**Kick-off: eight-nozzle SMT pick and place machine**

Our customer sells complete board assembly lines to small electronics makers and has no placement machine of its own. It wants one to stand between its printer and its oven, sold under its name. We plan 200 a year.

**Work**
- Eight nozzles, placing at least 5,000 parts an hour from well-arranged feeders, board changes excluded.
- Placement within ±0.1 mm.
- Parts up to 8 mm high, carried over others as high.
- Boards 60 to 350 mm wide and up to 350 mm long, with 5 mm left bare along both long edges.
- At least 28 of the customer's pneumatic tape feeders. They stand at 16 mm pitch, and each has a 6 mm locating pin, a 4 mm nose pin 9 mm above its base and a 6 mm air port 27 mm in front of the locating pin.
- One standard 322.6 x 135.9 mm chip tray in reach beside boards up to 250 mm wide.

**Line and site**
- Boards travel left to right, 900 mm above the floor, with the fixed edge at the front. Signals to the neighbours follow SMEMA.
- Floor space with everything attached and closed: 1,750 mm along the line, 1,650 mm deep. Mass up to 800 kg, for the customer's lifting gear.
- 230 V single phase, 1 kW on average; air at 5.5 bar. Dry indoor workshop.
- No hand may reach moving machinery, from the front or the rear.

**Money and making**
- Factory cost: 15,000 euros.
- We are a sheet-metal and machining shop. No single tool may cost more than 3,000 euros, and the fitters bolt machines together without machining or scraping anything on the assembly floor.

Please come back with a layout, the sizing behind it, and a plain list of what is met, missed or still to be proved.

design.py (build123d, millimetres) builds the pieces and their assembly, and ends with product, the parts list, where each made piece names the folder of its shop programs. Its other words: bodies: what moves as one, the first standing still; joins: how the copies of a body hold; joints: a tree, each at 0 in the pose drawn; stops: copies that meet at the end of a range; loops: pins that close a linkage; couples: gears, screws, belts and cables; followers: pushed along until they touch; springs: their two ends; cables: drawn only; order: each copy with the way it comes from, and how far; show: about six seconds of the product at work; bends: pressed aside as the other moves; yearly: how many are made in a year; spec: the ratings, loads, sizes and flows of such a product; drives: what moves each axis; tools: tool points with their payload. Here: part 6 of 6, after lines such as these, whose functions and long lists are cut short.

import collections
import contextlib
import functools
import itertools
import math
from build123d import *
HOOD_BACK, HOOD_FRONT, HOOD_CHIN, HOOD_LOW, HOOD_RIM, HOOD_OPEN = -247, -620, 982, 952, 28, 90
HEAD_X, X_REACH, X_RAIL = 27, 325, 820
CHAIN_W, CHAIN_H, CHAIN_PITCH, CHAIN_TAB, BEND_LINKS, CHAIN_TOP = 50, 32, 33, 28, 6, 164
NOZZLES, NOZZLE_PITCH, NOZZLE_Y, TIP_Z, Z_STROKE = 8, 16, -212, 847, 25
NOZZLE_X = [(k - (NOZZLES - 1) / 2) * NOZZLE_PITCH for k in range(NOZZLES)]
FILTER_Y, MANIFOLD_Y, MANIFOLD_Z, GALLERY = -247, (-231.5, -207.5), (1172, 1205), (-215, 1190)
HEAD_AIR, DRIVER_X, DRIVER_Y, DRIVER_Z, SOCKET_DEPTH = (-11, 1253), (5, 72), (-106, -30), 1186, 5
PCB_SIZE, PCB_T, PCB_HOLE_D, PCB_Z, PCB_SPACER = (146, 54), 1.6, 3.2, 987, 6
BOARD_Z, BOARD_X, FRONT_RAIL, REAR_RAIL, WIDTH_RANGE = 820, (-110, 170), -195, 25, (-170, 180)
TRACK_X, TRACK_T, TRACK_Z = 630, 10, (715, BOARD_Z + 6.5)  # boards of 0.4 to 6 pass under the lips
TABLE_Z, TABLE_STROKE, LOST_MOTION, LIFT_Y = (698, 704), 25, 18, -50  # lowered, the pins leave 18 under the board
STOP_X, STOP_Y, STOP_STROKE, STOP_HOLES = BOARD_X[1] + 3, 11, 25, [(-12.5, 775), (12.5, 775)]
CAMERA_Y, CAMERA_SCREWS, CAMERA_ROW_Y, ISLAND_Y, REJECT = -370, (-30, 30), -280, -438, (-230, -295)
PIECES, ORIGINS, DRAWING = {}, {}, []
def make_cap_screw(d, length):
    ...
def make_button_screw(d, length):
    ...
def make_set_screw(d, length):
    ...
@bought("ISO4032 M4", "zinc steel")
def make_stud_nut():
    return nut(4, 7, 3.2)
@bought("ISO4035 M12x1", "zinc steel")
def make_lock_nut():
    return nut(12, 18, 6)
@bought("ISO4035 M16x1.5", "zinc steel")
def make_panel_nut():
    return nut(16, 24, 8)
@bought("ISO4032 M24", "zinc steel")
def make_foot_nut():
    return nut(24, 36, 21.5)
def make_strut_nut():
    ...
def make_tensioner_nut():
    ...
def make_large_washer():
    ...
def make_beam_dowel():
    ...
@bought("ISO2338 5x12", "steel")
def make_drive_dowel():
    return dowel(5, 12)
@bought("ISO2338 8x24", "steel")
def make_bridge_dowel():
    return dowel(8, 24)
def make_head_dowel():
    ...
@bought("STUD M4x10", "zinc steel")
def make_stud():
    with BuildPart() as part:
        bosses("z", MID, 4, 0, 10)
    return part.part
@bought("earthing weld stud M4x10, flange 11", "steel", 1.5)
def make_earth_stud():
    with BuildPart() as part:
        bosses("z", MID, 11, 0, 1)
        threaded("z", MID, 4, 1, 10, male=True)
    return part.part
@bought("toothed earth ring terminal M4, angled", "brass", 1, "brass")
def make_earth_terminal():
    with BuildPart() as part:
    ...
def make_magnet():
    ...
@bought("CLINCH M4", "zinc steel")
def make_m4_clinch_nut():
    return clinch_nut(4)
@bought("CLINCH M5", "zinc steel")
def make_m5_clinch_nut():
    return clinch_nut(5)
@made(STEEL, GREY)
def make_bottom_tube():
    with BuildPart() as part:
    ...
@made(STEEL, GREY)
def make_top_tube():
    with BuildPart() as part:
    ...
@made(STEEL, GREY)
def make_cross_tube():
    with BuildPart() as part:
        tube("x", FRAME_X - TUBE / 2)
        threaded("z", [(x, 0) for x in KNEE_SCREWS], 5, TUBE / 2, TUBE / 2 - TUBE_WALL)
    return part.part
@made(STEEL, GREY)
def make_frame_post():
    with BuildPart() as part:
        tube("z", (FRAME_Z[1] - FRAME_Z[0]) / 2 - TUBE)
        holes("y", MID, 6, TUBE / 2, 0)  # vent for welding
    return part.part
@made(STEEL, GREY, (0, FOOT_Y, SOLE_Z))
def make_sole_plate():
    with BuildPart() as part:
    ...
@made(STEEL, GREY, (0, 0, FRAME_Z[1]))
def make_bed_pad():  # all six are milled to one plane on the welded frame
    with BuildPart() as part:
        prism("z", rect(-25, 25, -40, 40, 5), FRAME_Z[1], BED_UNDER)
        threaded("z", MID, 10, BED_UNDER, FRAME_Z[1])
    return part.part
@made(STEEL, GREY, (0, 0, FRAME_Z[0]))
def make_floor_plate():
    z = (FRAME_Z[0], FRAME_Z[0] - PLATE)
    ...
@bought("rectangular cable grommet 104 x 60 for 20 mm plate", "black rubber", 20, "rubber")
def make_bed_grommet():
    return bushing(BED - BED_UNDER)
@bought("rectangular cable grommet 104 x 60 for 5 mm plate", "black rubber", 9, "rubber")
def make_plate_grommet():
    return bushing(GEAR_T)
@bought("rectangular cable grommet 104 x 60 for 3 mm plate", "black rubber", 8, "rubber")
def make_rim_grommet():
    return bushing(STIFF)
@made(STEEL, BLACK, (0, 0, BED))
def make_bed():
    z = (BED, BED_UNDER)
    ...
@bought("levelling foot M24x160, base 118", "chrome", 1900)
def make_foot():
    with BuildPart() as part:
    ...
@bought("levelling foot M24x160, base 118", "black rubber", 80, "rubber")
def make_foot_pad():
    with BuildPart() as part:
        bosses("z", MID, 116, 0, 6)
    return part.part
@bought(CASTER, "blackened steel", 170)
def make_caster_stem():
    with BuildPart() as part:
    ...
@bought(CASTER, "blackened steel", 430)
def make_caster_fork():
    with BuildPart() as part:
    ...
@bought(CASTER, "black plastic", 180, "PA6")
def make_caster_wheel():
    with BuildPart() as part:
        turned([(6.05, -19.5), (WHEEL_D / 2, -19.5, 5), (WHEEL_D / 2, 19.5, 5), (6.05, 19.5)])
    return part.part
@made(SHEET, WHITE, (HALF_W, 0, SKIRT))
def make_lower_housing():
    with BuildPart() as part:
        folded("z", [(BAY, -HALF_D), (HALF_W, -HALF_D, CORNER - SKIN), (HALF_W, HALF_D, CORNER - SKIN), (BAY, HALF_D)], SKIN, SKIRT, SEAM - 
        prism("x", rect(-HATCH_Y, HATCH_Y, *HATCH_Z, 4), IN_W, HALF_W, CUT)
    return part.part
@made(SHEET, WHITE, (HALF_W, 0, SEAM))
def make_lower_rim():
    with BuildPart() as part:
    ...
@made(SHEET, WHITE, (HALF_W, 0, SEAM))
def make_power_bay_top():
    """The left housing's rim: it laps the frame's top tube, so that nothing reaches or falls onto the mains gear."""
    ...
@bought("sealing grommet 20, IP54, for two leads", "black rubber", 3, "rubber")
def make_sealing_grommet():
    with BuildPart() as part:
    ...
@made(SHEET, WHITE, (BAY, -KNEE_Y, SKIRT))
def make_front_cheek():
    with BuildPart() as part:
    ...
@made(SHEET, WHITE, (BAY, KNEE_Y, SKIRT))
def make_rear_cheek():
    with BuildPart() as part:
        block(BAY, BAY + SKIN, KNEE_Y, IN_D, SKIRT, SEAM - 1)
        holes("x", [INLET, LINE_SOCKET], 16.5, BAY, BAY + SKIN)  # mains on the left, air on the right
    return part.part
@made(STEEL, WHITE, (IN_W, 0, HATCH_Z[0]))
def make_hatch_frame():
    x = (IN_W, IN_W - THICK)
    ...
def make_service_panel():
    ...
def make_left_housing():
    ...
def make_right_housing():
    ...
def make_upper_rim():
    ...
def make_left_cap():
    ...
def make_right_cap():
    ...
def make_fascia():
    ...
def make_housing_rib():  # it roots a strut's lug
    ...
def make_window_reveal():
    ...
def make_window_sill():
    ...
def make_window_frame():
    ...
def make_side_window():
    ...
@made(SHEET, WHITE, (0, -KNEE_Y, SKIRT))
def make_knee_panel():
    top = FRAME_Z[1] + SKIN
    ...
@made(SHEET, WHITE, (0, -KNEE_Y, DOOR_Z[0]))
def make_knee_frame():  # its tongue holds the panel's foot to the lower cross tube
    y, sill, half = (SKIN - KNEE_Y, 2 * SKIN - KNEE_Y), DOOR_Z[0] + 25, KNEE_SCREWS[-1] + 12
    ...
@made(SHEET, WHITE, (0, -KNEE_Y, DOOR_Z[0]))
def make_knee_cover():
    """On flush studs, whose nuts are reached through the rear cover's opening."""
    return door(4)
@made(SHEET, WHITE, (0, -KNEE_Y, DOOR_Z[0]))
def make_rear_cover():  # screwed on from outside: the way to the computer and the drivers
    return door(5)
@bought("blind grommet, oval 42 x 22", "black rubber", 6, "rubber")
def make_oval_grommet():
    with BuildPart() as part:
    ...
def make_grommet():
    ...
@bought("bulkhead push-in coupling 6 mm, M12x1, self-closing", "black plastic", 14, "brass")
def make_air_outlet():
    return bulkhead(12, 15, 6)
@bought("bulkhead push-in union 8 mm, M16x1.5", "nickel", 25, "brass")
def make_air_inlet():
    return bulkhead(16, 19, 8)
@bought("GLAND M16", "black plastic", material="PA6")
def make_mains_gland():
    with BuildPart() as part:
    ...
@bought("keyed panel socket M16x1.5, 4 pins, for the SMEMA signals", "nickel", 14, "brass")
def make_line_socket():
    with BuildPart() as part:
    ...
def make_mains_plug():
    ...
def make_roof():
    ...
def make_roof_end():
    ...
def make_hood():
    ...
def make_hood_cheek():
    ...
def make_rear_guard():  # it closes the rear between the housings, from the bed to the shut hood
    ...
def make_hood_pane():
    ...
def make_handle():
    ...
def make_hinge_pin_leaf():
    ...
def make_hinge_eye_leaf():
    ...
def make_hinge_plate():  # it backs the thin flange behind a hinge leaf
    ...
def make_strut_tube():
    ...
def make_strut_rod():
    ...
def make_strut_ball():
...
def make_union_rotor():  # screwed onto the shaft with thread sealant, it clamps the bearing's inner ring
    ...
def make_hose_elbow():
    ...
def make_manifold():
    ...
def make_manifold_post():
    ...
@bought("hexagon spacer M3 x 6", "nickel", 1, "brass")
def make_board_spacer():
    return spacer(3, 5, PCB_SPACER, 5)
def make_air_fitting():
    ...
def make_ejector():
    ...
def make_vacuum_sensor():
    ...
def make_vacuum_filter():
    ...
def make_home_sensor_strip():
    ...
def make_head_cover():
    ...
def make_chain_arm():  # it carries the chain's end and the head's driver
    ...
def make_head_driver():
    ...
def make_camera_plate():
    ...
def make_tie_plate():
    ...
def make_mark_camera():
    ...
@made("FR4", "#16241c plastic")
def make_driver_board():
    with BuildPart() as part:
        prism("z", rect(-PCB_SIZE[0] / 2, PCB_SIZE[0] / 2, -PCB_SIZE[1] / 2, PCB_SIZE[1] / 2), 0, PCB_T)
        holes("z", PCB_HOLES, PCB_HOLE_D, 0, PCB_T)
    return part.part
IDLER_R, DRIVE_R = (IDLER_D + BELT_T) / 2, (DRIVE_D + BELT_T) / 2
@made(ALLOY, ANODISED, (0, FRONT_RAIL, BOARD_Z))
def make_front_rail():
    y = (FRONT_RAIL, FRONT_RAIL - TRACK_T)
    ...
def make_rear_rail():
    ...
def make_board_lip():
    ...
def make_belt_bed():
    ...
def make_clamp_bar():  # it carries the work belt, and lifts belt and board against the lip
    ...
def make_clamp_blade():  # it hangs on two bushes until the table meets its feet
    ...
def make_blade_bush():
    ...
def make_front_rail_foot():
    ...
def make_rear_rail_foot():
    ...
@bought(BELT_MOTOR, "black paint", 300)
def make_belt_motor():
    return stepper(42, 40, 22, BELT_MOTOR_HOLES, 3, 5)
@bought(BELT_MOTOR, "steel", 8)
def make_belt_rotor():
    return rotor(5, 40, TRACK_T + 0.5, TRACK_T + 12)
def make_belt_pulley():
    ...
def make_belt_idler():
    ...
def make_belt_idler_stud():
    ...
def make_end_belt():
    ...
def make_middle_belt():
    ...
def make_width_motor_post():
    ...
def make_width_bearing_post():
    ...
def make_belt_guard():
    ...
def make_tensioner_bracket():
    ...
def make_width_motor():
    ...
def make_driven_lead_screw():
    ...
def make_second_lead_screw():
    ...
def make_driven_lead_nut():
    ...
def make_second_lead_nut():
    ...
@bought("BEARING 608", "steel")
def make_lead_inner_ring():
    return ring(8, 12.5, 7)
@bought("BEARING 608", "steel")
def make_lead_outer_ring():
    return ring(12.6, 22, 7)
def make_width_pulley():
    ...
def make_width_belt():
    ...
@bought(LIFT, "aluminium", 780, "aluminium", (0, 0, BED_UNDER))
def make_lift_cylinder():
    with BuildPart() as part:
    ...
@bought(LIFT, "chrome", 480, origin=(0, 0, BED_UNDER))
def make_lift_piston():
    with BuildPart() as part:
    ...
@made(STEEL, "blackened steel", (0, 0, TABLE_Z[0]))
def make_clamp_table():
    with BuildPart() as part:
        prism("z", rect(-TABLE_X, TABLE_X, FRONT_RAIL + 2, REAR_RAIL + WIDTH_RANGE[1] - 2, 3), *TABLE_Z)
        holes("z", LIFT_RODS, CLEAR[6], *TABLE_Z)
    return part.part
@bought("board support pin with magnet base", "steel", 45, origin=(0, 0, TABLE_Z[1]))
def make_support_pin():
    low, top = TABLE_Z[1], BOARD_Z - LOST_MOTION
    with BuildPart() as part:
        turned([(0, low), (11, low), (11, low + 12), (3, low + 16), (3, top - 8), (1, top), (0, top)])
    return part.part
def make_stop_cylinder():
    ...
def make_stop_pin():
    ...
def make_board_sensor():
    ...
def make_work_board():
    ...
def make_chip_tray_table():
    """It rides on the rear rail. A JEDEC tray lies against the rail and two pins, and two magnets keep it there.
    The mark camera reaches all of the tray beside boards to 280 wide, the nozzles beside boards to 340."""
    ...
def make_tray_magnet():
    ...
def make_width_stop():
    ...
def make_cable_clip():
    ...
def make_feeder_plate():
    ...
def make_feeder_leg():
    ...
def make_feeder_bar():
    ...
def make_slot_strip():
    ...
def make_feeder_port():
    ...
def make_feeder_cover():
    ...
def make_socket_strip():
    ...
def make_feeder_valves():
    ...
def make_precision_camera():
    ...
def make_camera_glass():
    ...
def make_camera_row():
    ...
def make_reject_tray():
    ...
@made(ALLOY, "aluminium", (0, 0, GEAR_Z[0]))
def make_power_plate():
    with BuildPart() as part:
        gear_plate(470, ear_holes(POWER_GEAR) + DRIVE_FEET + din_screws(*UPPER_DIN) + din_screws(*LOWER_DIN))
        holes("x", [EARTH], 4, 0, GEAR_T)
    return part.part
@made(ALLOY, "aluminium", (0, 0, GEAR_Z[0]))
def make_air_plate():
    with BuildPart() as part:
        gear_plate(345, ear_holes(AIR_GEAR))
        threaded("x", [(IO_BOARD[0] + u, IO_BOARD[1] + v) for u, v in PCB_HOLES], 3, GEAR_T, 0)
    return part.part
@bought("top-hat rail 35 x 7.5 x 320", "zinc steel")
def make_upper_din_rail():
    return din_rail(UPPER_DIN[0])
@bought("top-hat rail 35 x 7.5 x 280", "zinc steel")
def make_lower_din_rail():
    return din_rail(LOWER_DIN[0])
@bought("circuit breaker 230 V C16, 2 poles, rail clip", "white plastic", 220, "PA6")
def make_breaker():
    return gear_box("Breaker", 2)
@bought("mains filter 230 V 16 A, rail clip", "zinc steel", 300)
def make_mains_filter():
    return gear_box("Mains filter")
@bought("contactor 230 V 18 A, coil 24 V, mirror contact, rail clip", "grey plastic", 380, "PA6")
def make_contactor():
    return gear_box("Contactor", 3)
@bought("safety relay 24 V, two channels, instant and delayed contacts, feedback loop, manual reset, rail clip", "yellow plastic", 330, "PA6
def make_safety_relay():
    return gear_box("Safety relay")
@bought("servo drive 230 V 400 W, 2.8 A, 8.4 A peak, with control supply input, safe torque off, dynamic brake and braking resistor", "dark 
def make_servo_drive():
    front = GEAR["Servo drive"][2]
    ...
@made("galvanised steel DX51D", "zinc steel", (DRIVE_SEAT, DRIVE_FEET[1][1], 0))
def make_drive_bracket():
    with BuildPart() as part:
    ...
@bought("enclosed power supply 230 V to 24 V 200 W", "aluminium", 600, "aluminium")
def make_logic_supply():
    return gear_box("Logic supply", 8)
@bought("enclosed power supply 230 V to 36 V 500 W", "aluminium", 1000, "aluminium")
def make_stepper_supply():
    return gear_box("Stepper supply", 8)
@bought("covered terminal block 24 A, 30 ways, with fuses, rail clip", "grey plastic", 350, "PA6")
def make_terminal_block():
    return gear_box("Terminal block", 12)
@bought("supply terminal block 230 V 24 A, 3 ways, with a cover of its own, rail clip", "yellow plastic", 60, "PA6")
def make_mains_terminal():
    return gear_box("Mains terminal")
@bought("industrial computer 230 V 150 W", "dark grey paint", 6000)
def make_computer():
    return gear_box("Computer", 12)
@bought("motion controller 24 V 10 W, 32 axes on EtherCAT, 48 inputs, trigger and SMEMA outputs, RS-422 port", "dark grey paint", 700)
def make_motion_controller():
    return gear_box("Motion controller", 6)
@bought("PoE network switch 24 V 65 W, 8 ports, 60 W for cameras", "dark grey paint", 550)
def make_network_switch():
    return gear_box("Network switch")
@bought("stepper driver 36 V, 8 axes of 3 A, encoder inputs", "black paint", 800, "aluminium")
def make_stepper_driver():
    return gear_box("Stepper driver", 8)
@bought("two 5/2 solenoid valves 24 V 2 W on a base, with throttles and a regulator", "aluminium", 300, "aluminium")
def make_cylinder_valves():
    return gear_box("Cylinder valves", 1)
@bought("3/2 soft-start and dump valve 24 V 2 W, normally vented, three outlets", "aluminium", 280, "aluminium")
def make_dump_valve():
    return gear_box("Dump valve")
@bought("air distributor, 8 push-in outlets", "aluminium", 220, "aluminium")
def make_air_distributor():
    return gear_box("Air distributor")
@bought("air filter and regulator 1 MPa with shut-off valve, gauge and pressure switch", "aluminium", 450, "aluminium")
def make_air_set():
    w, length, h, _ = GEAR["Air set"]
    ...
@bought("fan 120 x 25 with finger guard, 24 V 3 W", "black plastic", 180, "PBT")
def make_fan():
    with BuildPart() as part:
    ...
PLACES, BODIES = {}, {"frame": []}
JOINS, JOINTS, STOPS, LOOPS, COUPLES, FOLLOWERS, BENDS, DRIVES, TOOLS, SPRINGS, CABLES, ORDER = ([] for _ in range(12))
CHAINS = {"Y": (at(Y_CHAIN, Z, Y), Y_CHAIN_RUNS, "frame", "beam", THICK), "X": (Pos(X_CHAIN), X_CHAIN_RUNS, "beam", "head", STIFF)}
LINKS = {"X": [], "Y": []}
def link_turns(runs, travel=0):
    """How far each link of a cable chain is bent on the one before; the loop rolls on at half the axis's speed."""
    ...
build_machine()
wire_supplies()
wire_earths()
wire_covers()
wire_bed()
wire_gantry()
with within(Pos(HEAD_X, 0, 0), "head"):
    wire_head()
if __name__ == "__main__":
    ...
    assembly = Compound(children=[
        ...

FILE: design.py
        *[p * make_belt_pulley() for p in PLACES["Belt pulley"]],  # Belt pulley
        *[p * make_belt_idler_stud() for p in PLACES["Belt idler stud"]],  # Belt idler stud
        *[p * make_belt_idler() for p in PLACES["Belt idler"]],  # Belt idler
        *[p * make_belt_bed() for p in PLACES["Belt bed"]],  # Belt bed
        *[p * make_end_belt() for p in PLACES["End belt"]],  # End belt
        *[p * make_middle_belt() for p in PLACES["Middle belt"]],  # Middle belt
        *[p * make_blade_bush() for p in PLACES["Blade bush"]],  # Blade bush
        *[p * make_clamp_bar() for p in PLACES["Clamp bar"]],  # Clamp bar
        *[p * make_clamp_blade() for p in PLACES["Clamp blade"]],  # Clamp blade
        *[p * make_large_washer() for p in PLACES["Large washer"]],  # Large washer
        *[p * make_board_lip() for p in PLACES["Board lip"]],  # Board lip
        *[p * make_front_rail_foot() for p in PLACES["Front rail foot"]],  # Front rail foot
        *[p * make_board_sensor() for p in PLACES["Board sensor"]],  # Board sensor
        *[p * make_stop_cylinder() for p in PLACES["Stop cylinder"]],  # Stop cylinder
        *[p * make_stop_pin() for p in PLACES["Stop pin"]],  # Stop pin
        *[p * make_rear_rail() for p in PLACES["Rear rail"]],  # Rear rail
        *[p * make_rear_rail_foot() for p in PLACES["Rear rail foot"]],  # Rear rail foot
        *[p * make_driven_lead_nut() for p in PLACES["Driven lead nut"]],  # Driven lead nut
        *[p * make_second_lead_nut() for p in PLACES["Second lead nut"]],  # Second lead nut
        *[p * make_width_motor_post() for p in PLACES["Width motor post"]],  # Width motor post
        *[p * make_width_motor() for p in PLACES["Width motor"]],  # Width motor
        *[p * make_driven_lead_screw() for p in PLACES["Driven lead screw"]],  # Driven lead screw
        *[p * make_width_pulley() for p in PLACES["Width pulley"]],  # Width pulley
        *[p * make_width_bearing_post() for p in PLACES["Width bearing post"]],  # Width bearing post
        *[p * make_second_lead_screw() for p in PLACES["Second lead screw"]],  # Second lead screw

        *[p * make_tensioner_bracket() for p in PLACES["Tensioner bracket"]],  # Tensioner bracket
        *[p * make_idler_stud() for p in PLACES["Idler stud"]],  # Idler stud
        *[p * make_idler() for p in PLACES["Idler"]],  # Idler
        *[p * make_tensioner_nut() for p in PLACES["Tensioner nut"]],  # Tensioner nut
        *[p * make_width_belt() for p in PLACES["Width belt"]],  # Width belt
        *[p * make_belt_guard() for p in PLACES["Belt guard"]],  # Belt guard
        *[p * make_cable_clip() for p in PLACES["Cable clip"]],  # Cable clip
        *[p * make_width_stop() for p in PLACES["Width stop"]],  # Width stop
        *[p * make_chip_tray_table() for p in PLACES["Chip tray table"]],  # Chip tray table
        *[p * make_head_dowel() for p in PLACES["Head dowel"]],  # Head dowel
        *[p * make_tray_magnet() for p in PLACES["Tray magnet"]],  # Tray magnet
        *[p * make_reject_tray() for p in PLACES["Reject tray"]],  # Reject tray
        *[p * make_magnet() for p in PLACES["Magnet"]],  # Magnet
        *[p * make_camera_row() for p in PLACES["Camera row"]],  # Camera row
        *[p * make_feeder_valves() for p in PLACES["Feeder valves"]],  # Feeder valves
        *[p * make_feeder_leg() for p in PLACES["Feeder leg"]],  # Feeder leg
        *[p * make_feeder_plate() for p in PLACES["Feeder plate"]],  # Feeder plate
        *[p * make_feeder_port() for p in PLACES["Feeder port"]],  # Feeder port
        *[p * make_precision_camera() for p in PLACES["Precision camera"]],  # Precision camera
        *[p * make_camera_glass() for p in PLACES["Camera glass"]],  # Camera glass
        *[p * make_feeder_bar() for p in PLACES["Feeder bar"]],  # Feeder bar
        *[p * make_slot_strip() for p in PLACES["Slot strip"]],  # Slot strip
        *[p * make_feeder_cover() for p in PLACES["Feeder cover"]],  # Feeder cover
        *[p * make_socket_strip() for p in PLACES["Socket strip"]],  # Socket strip
        *[p * make_left_saddle() for p in PLACES["Left saddle"]],  # Left saddle
        *[p * make_right_saddle() for p in PLACES["Right saddle"]],  # Right saddle
        *[p * make_beam_dowel() for p in PLACES["Beam dowel"]],  # Beam dowel
        *[p * make_beam() for p in PLACES["Beam"]],  # Beam
        *[p * make_x_rail() for p in PLACES["X rail"]],  # X rail
        *[p * make_x_ball_screw() for p in PLACES["X ball screw"]],  # X ball screw
        *[p * make_carriage() for p in PLACES["Carriage"]],  # Carriage
        *[p * make_head_plate() for p in PLACES["Head plate"]],  # Head plate
        *[p * make_spring_shelf() for p in PLACES["Spring shelf"]],  # Spring shelf
        *[p * make_stop_bar() for p in PLACES["Stop bar"]],  # Stop bar
        *[p * make_z_motor() for p in PLACES["Z motor"]],  # Z motor
        *[p * make_z_rotor() for p in PLACES["Z rotor"]],  # Z rotor
        *[p * make_z_pulley() for p in PLACES["Z pulley"]],  # Z pulley
        *[p * make_z_belt() for p in PLACES["Z belt"]],  # Z belt
        *[p * make_z_rail() for p in PLACES["Z rail"]],  # Z rail
        *[p * make_z_block() for p in PLACES["Z block"]],  # Z block
        *[p * make_rail_screw() for p in PLACES["Rail screw"]],  # Rail screw
        *[p * make_z_slider() for p in PLACES["Z slider"]],  # Z slider
        *[p * make_belt_clamp() for p in PLACES["Belt clamp"]],  # Belt clamp
        *[p * make_spindle_block() for p in PLACES["Spindle block"]],  # Spindle block
        *[p * make_spline_nut() for p in PLACES["Spline nut"]],  # Spline nut
        *[p * make_spindle_inner_ring() for p in PLACES["Spindle inner ring"]],  # Spindle inner ring
        *[p * make_spindle_outer_ring() for p in PLACES["Spindle outer ring"]],  # Spindle outer ring
        *[p * make_bearing_spacer() for p in PLACES["Bearing spacer"]],  # Bearing spacer
        *[p * make_spindle_pulley() for p in PLACES["Spindle pulley"]],  # Spindle pulley
        *[p * make_spindle_keeper() for p in PLACES["Spindle keeper"]],  # Spindle keeper
        *[p * make_r_motor() for p in PLACES["R motor"]],  # R motor
        *[p * make_r_rotor() for p in PLACES["R rotor"]],  # R rotor
        *[p * make_r_pulley() for p in PLACES["R pulley"]],  # R pulley
        *[p * make_r_belt() for p in PLACES["R belt"]],  # R belt
        *[p * make_return_spring() for p in PLACES["Return spring"]],  # Return spring
        *[p * make_spline_shaft() for p in PLACES["Spline shaft"]],  # Spline shaft
        *[p * make_spring_cup() for p in PLACES["Spring cup"]],  # Spring cup
        *[p * make_air_inner_ring() for p in PLACES["Air inner ring"]],  # Air inner ring
        *[p * make_air_outer_ring() for p in PLACES["Air outer ring"]],  # Air outer ring
        *[p * make_union_body() for p in PLACES["Union body"]],  # Union body
        *[p * make_union_rotor() for p in PLACES["Union rotor"]],  # Union rotor
        *[p * make_hose_elbow() for p in PLACES["Hose elbow"]],  # Hose elbow
        *[p * make_nozzle_holder() for p in PLACES["Nozzle holder"]],  # Nozzle holder
        *[p * make_nozzle() for p in PLACES["Nozzle"]],  # Nozzle
        *[p * make_detent_ball() for p in PLACES["Detent ball"]],  # Detent ball
        *[p * make_detent_band() for p in PLACES["Detent band"]],  # Detent band
        *[p * make_vacuum_filter() for p in PLACES["Vacuum filter"]],  # Vacuum filter
        *[p * make_manifold_post() for p in PLACES["Manifold post"]],  # Manifold post
        *[p * make_manifold() for p in PLACES["Manifold"]],  # Manifold
        *[p * make_air_fitting() for p in PLACES["Air fitting"]],  # Air fitting
        *[p * make_home_sensor_strip() for p in PLACES["Home sensor strip"]],  # Home sensor strip
        *[p * make_ejector() for p in PLACES["Ejector"]],  # Ejector
        *[p * make_vacuum_sensor() for p in PLACES["Vacuum sensor"]],  # Vacuum sensor
        *[p * make_camera_plate() for p in PLACES["Camera plate"]],  # Camera plate
        *[p * make_mark_camera() for p in PLACES["Mark camera"]],  # Mark camera
        *[p * make_tie_plate() for p in PLACES["Tie plate"]],  # Tie plate
        *[p * make_chain_arm() for p in PLACES["Chain arm"]],  # Chain arm
        *[p * make_head_driver() for p in PLACES["Head driver"]],  # Head driver
        *[p * make_head_cover() for p in PLACES["Head cover"]],  # Head cover
        *[p * make_chain_post() for p in PLACES["Chain post"]],  # Chain post
        *[p * make_chain_tray() for p in PLACES["Chain tray"]],  # Chain tray
        *[p * make_chain_bracket() for p in PLACES["Chain bracket"]],  # Chain bracket
        *[p * make_chain_fixed_end() for p in PLACES["Chain fixed end"]],  # Chain fixed end
        *[p * make_chain_link() for p in PLACES["Chain link"]],  # Chain link
        *[p * make_chain_moving_end() for p in PLACES["Chain moving end"]],  # Chain moving end
        *[p * make_right_housing() for p in PLACES["Right housing"]],  # Right housing
        *[p * make_upper_rim() for p in PLACES["Upper rim"]],  # Upper rim
        *[p * make_window_sill() for p in PLACES["Window sill"]],  # Window sill
        *[p * make_window_reveal() for p in PLACES["Window reveal"]],  # Window reveal
        *[p * make_window_frame() for p in PLACES["Window frame"]],  # Window frame
        *[p * make_fascia() for p in PLACES["Fascia"]],  # Fascia
        *[p * make_housing_rib() for p in PLACES["Housing rib"]],  # Housing rib
        *[p * make_strut_lug() for p in PLACES["Strut lug"]],  # Strut lug
        *[p * make_right_cap() for p in PLACES["Right cap"]],  # Right cap
        *[p * make_monitor_doubler() for p in PLACES["Monitor doubler"]],  # Monitor doubler
        *[p * make_tray_doubler() for p in PLACES["Tray doubler"]],  # Tray doubler
        *[p * make_control_panel() for p in PLACES["Control panel"]],  # Control panel
        *[p * make_isolator() for p in PLACES["Isolator"]],  # Isolator
        *[p * make_isolator_knob() for p in PLACES["Isolator knob"]],  # Isolator knob
        *[p * make_stop_switch() for p in PLACES["Stop switch"]],  # Stop switch
        *[p * make_stop_mushroom() for p in PLACES["Stop mushroom"]],  # Stop mushroom
        *[p * make_ring_nut() for p in PLACES["Ring nut"]],  # Ring nut
        *[p * make_isolator_shroud() for p in PLACES["Isolator shroud"]],  # Isolator shroud
        *[p * make_push_button() for p in PLACES["Push button"]],  # Push button
        *[p * make_grommet() for p in PLACES["Grommet"]],  # Grommet
        *[p * make_usb_socket() for p in PLACES["Usb socket"]],  # Usb socket
        *[p * make_port_plate() for p in PLACES["Port plate"]],  # Port plate
        *[p * make_beacon_post() for p in PLACES["Beacon post"]],  # Beacon post
        *[p * make_beacon_lens() for p in PLACES["Beacon lens"]],  # Beacon lens
        *[p * make_hood_switch() for p in PLACES["Hood switch"]],  # Hood switch
        *[p * make_hood_buffer() for p in PLACES["Hood buffer"]],  # Hood buffer
        *[p * make_side_window() for p in PLACES["Side window"]],  # Side window
        *[p * make_service_panel() for p in PLACES["Service panel"]],  # Service panel
        *[p * make_left_housing() for p in PLACES["Left housing"]],  # Left housing
        *[p * make_left_cap() for p in PLACES["Left cap"]],  # Left cap
        *[p * make_roof() for p in PLACES["Roof"]],  # Roof
        *[p * make_roof_end() for p in PLACES["Roof end"]],  # Roof end
        *[p * make_work_lamp() for p in PLACES["Work lamp"]],  # Work lamp
        *[p * make_hinge_pin_leaf() for p in PLACES["Hinge pin leaf"]],  # Hinge pin leaf
        *[p * make_hinge_eye_leaf() for p in PLACES["Hinge eye leaf"]],  # Hinge eye leaf
        *[p * make_hinge_plate() for p in PLACES["Hinge plate"]],  # Hinge plate
        *[p * make_hood() for p in PLACES["Hood"]],  # Hood
        *[p * make_hood_cheek() for p in PLACES["Hood cheek"]],  # Hood cheek
        *[p * make_hood_lug() for p in PLACES["Hood lug"]],  # Hood lug
        *[p * make_hood_pane() for p in PLACES["Hood pane"]],  # Hood pane
        *[p * make_rear_guard() for p in PLACES["Rear guard"]],  # Rear guard
        *[p * make_handle() for p in PLACES["Handle"]],  # Handle
        *[p * make_strut_tube() for p in PLACES["Strut tube"]],  # Strut tube
        *[p * make_strut_rod() for p in PLACES["Strut rod"]],  # Strut rod
        *[p * make_strut_ball() for p in PLACES["Strut ball"]],  # Strut ball
        *[p * make_strut_nut() for p in PLACES["Strut nut"]],  # Strut nut
        *[p * make_tray_bracket() for p in PLACES["Tray bracket"]],  # Tray bracket
        *[p * make_keyboard_tray() for p in PLACES["Keyboard tray"]],  # Keyboard tray
        *[p * make_keyboard() for p in PLACES["Keyboard"]],  # Keyboard
        *[p * make_mouse() for p in PLACES["Mouse"]],  # Mouse
        *[p * make_monitor_bracket() for p in PLACES["Monitor bracket"]],  # Monitor bracket
        *[p * make_monitor() for p in PLACES["Monitor"]],  # Monitor
        *[p * make_monitor_screen() for p in PLACES["Monitor screen"]],  # Monitor screen
        *[p * make_mains_plug() for p in PLACES["Mains plug"]],  # Mains plug
        *[p * make_work_board() for p in PLACES["Work board"]],  # Work board
        *[p * make_button_screw(3, 10) for p in PLACES["Button screw M3x10"]],  # Button screw M3x10
        *[p * make_button_screw(3, 5) for p in PLACES["Button screw M3x5"]],  # Button screw M3x5
        *[p * make_button_screw(3, 6) for p in PLACES["Button screw M3x6"]],  # Button screw M3x6
        *[p * make_button_screw(3, 8) for p in PLACES["Button screw M3x8"]],  # Button screw M3x8
        *[p * make_button_screw(4, 10) for p in PLACES["Button screw M4x10"]],  # Button screw M4x10
        *[p * make_button_screw(4, 12) for p in PLACES["Button screw M4x12"]],  # Button screw M4x12
        *[p * make_button_screw(4, 16) for p in PLACES["Button screw M4x16"]],  # Button screw M4x16
        *[p * make_button_screw(4, 6) for p in PLACES["Button screw M4x6"]],  # Button screw M4x6
        *[p * make_button_screw(4, 8) for p in PLACES["Button screw M4x8"]],  # Button screw M4x8
        *[p * make_button_screw(5, 10) for p in PLACES["Button screw M5x10"]],  # Button screw M5x10
        *[p * make_button_screw(5, 12) for p in PLACES["Button screw M5x12"]],  # Button screw M5x12
        *[p * make_button_screw(5, 8) for p in PLACES["Button screw M5x8"]],  # Button screw M5x8
        *[p * make_button_screw(6, 10) for p in PLACES["Button screw M6x10"]],  # Button screw M6x10
        *[p * make_button_screw(6, 16) for p in PLACES["Button screw M6x16"]],  # Button screw M6x16
        *[p * make_button_screw(6, 30) for p in PLACES["Button screw M6x30"]],  # Button screw M6x30
        *[p * make_cap_screw(10, 30) for p in PLACES["Cap screw M10x30"]],  # Cap screw M10x30
        *[p * make_cap_screw(2.5, 10) for p in PLACES["Cap screw M2.5x10"]],  # Cap screw M2.5x10
        *[p * make_cap_screw(2, 10) for p in PLACES["Cap screw M2x10"]],  # Cap screw M2x10
        *[p * make_cap_screw(2, 6) for p in PLACES["Cap screw M2x6"]],  # Cap screw M2x6
        *[p * make_cap_screw(3, 10) for p in PLACES["Cap screw M3x10"]],  # Cap screw M3x10
        *[p * make_cap_screw(3, 12) for p in PLACES["Cap screw M3x12"]],  # Cap screw M3x12
        *[p * make_cap_screw(3, 20) for p in PLACES["Cap screw M3x20"]],  # Cap screw M3x20
        *[p * make_cap_screw(3, 35) for p in PLACES["Cap screw M3x35"]],  # Cap screw M3x35
        *[p * make_cap_screw(4, 12) for p in PLACES["Cap screw M4x12"]],  # Cap screw M4x12
        *[p * make_cap_screw(4, 16) for p in PLACES["Cap screw M4x16"]],  # Cap screw M4x16
        *[p * make_cap_screw(4, 20) for p in PLACES["Cap screw M4x20"]],  # Cap screw M4x20
        *[p * make_cap_screw(4, 30) for p in PLACES["Cap screw M4x30"]],  # Cap screw M4x30
        *[p * make_cap_screw(4, 8) for p in PLACES["Cap screw M4x8"]],  # Cap screw M4x8
        *[p * make_cap_screw(5, 12) for p in PLACES["Cap screw M5x12"]],  # Cap screw M5x12
        *[p * make_cap_screw(5, 16) for p in PLACES["Cap screw M5x16"]],  # Cap screw M5x16
        *[p * make_cap_screw(5, 50) for p in PLACES["Cap screw M5x50"]],  # Cap screw M5x50
        *[p * make_cap_screw(5, 55) for p in PLACES["Cap screw M5x55"]],  # Cap screw M5x55
        *[p * make_cap_screw(6, 120) for p in PLACES["Cap screw M6x120"]],  # Cap screw M6x120
        *[p * make_cap_screw(6, 25) for p in PLACES["Cap screw M6x25"]],  # Cap screw M6x25
        *[p * make_cap_screw(8, 35) for p in PLACES["Cap screw M8x35"]],  # Cap screw M8x35
        *[p * make_cap_screw(8, 80) for p in PLACES["Cap screw M8x80"]],  # Cap screw M8x80
        *[p * make_set_screw(2.5, 3) for p in PLACES["Set screw M2.5x3"]],  # Set screw M2.5x3
        *[p * make_set_screw(3, 4) for p in PLACES["Set screw M3x4"]],  # Set screw M3x4
        *[p * make_set_screw(8, 8) for p in PLACES["Set screw M8x8"]],  # Set screw M8x8
    ])

SHOW, POSE = [], collections.defaultdict(float)
ALL = range(1, NOZZLES + 1)


def go(seconds, goal):
    start, marks = {name: POSE[name] for name in goal}, {1}
    for axis in CHAINS.keys() & goal.keys():
        low, high = sorted((start[axis], goal[axis]))
        marks |= {round((s - start[axis]) / (goal[axis] - start[axis]), 6) for s in range(int(low) + 1, int(high)) if s % (2 * CHAIN_PITCH) == 0}
    marks = sorted(marks)
    for last, part in zip([0] + marks, marks):
        move = {name: start[name] + (goal[name] - start[name]) * part for name in goal}
        for axis in sorted(CHAINS.keys() & goal.keys()):
            runs = CHAINS[axis][1]
            move.update([(link, now - drawn) for (link, _), now, drawn in zip(LINKS[axis], link_turns(runs, move[axis]), link_turns(runs))][1:-1])
        SHOW.append({"move": {name: round(value, 3) for name, value in move.items()}, "seconds": round(seconds * (part - last), 4), "steady": len(marks) > 1})
    POSE.update(goal)


def dip(nozzles, depth):
    for z in (-depth, 0):
        go(0.2, {f"Z{n}": z for n in nozzles})


def convey(seconds, x):
    go(seconds, {"board": x, **{f"{rail} {section} belt": math.degrees(x / DRIVE_R) for rail in ("front", "rear") for section in ("entry", "work", "exit")}})


go(0.7, {"clamp": LOST_MOTION + TRACK_Z[1] - BOARD_Z - PCB_T, "X": -200, "Y": -200})  # clamp the board, and fetch eight parts from the feeder bank
dip(ALL, Z_STROKE)
go(0.6, {"X": -HEAD_X, "Y": CAMERA_ROW_Y - NOZZLE_Y})  # show them to the cameras, and turn them
go(0.3, {f"R{n}": 180 if n % 2 else -90 for n in ALL})
for nozzles, x, y in ((ALL[:3], -50, 150), (ALL[3:6], 100, 200), (ALL[6:], 50, 50)):  # place them
    go(0.45, {"X": x, "Y": y})
    dip(nozzles, TIP_Z - TRACK_Z[1] - 1)
go(0.6, {"clamp": 0, "stop pin": -STOP_STROKE, "X": 250, "Y": 250, **{f"R{n}": 0 for n in ALL}})
convey(1.4, 400)  # the board leaves
go(1.2, {"front hood": -HOOD_OPEN})

product = {
    "name": "Eight-nozzle SMT pick and place machine",
    "yearly": 200,

    "pieces": {name: {key: value for key, value in entry.items() if value} for name, entry in PIECES.items()},
    "bodies": BODIES, "joins": JOINS, "joints": JOINTS, "stops": STOPS, "loops": LOOPS, "couples": COUPLES,
    "followers": FOLLOWERS, "bends": BENDS, "drives": DRIVES, "tools": TOOLS, "springs": SPRINGS,
    # Rails
    #   230 V, 10 A: cord, covered mains terminal, shrouded isolator, C16 breaker, filter, terminal block; this feeds the computer (0.7 A),
    #     the monitor (0.1 A), the 24 V supply (1 A), each servo drive's control supply (0.1 A) and the contactors.
    #   Earth: mains terminal, power plate, frame, and from there a lead to the stud of each housing, panel, cover and the roof,
    #     and one through the Y chain to the beam. Each servo is earthed by its cable's fourth core.
    #   230 V, 8 A, behind two contactors in series: the two servo drives (2.6 A each) and the 36 V supply (2.5 A).
    #   36 V, 13.9 A, from the stepper supply, on 2.5 mm2: the stepper driver in the base, and the head's driver (9 mm, through both chains).
    #   24 V, 8.3 A, from the logic supply, fused in the terminal block: safety relay, left fan, and the motion controller, which passes it on to the
    #     network switch, the base's driver board, the head's logic and valves (5 mm, through both chains), the sensors, the feeder valves and sockets.
    #   48 V, 1.2 A: power over Ethernet, made in the network switch; the three cameras and their lights take 21 W.
    #   5 V, 30 mA: made on each driver board for its line receiver and shift registers.
    #   Air, 0.55 MPa: inlet, filter and regulator, distributor; from there the head's ejectors, four outlets, and through the dump valve the
    #     cylinder valves and two valve islands. Each ejector draws through its filter, hose, rotary union, shaft and nozzle, and releases at 0.03 MPa.
    # Motors; none has a holding brake, as X and Y lie level and springs lift the nozzles
    #   Y servo, 8.4 A peak: servo drive 1, by a 7 mm cable (4 x 0.75 mm2) and a 6 mm encoder cable down the rear cable way.
    #   X servo: servo drive 2, by the same two cables through the Y chain.
    #   Z steppers, 8 x 1 A, R steppers, 8 x 0.6 A, and their encoders: the head's driver, by two 2.5 mm leads each.
    #     One 6 mm EtherCAT lead through both chains links it to the motion controller.
    #   Belt steppers, 6 x 1.5 A, and the width stepper, 2.8 A: the stepper driver in the base, by 5 and 6 mm cables through the bed.
    # Sensors and outputs
    #   X and Y limit sensors and the width's home sensor (4 mm), board sensors, feeder beam and air pressure switch (3 mm), push buttons (6 mm),
    #     and the two SMEMA sockets (4 mm: board available, machine ready): the motion controller.
    #   Z home strip and vacuum sensors: inputs of the head's driver; its RS-422 port (5 mm) works the head's driver board and the 16 valves.
    #   Mark camera (through both chains), camera row, precision camera: network switch, by 6 mm leads; the switch links computer and controller.
    #     The head's driver triggers the mark camera and its light (2.5 mm), the controller the other two (3 mm).
    #   Cylinder valves, signal lamp, work lamp, right fan: the driver board on the air plate, on the controller's RS-422 port; four plugs are spare.
    # Stop: the stop button (6 mm) and both hood switches (4 mm) open the safety relay's two channels. At once it drops the dump valve, which vents
    #   clamp, stop pin and feeders, and tells the controller, which brakes X and Y in 0.08 s. After 0.2 s it takes the torque off both servo drives
    #   and drops both contactors, whose mirror contacts it checks before the first push button can reset it (4 mm each).
    #   Encoders and vacuum stay live. When the mains fails, each servo drive shorts its motor as a dynamic brake.
    "cables": CABLES,
    "order": ORDER, "show": SHOW,
    "spec": {"grams": 700000,
             "volts": 230, "watts": 1000, "mates": [["Monitor bracket-1", "VESA 75"]],
             "flows": [{"of": "air", "bar": 5.5, "in": [HEAD_X + HEAD_AIR[0], GALLERY[0], MANIFOLD_Z[1] + 12],
                        "out": [HEAD_X + NOZZLE_X[0], MANIFOLD_Y[0] - 2, GALLERY[1]], "bore": 2}]},
}
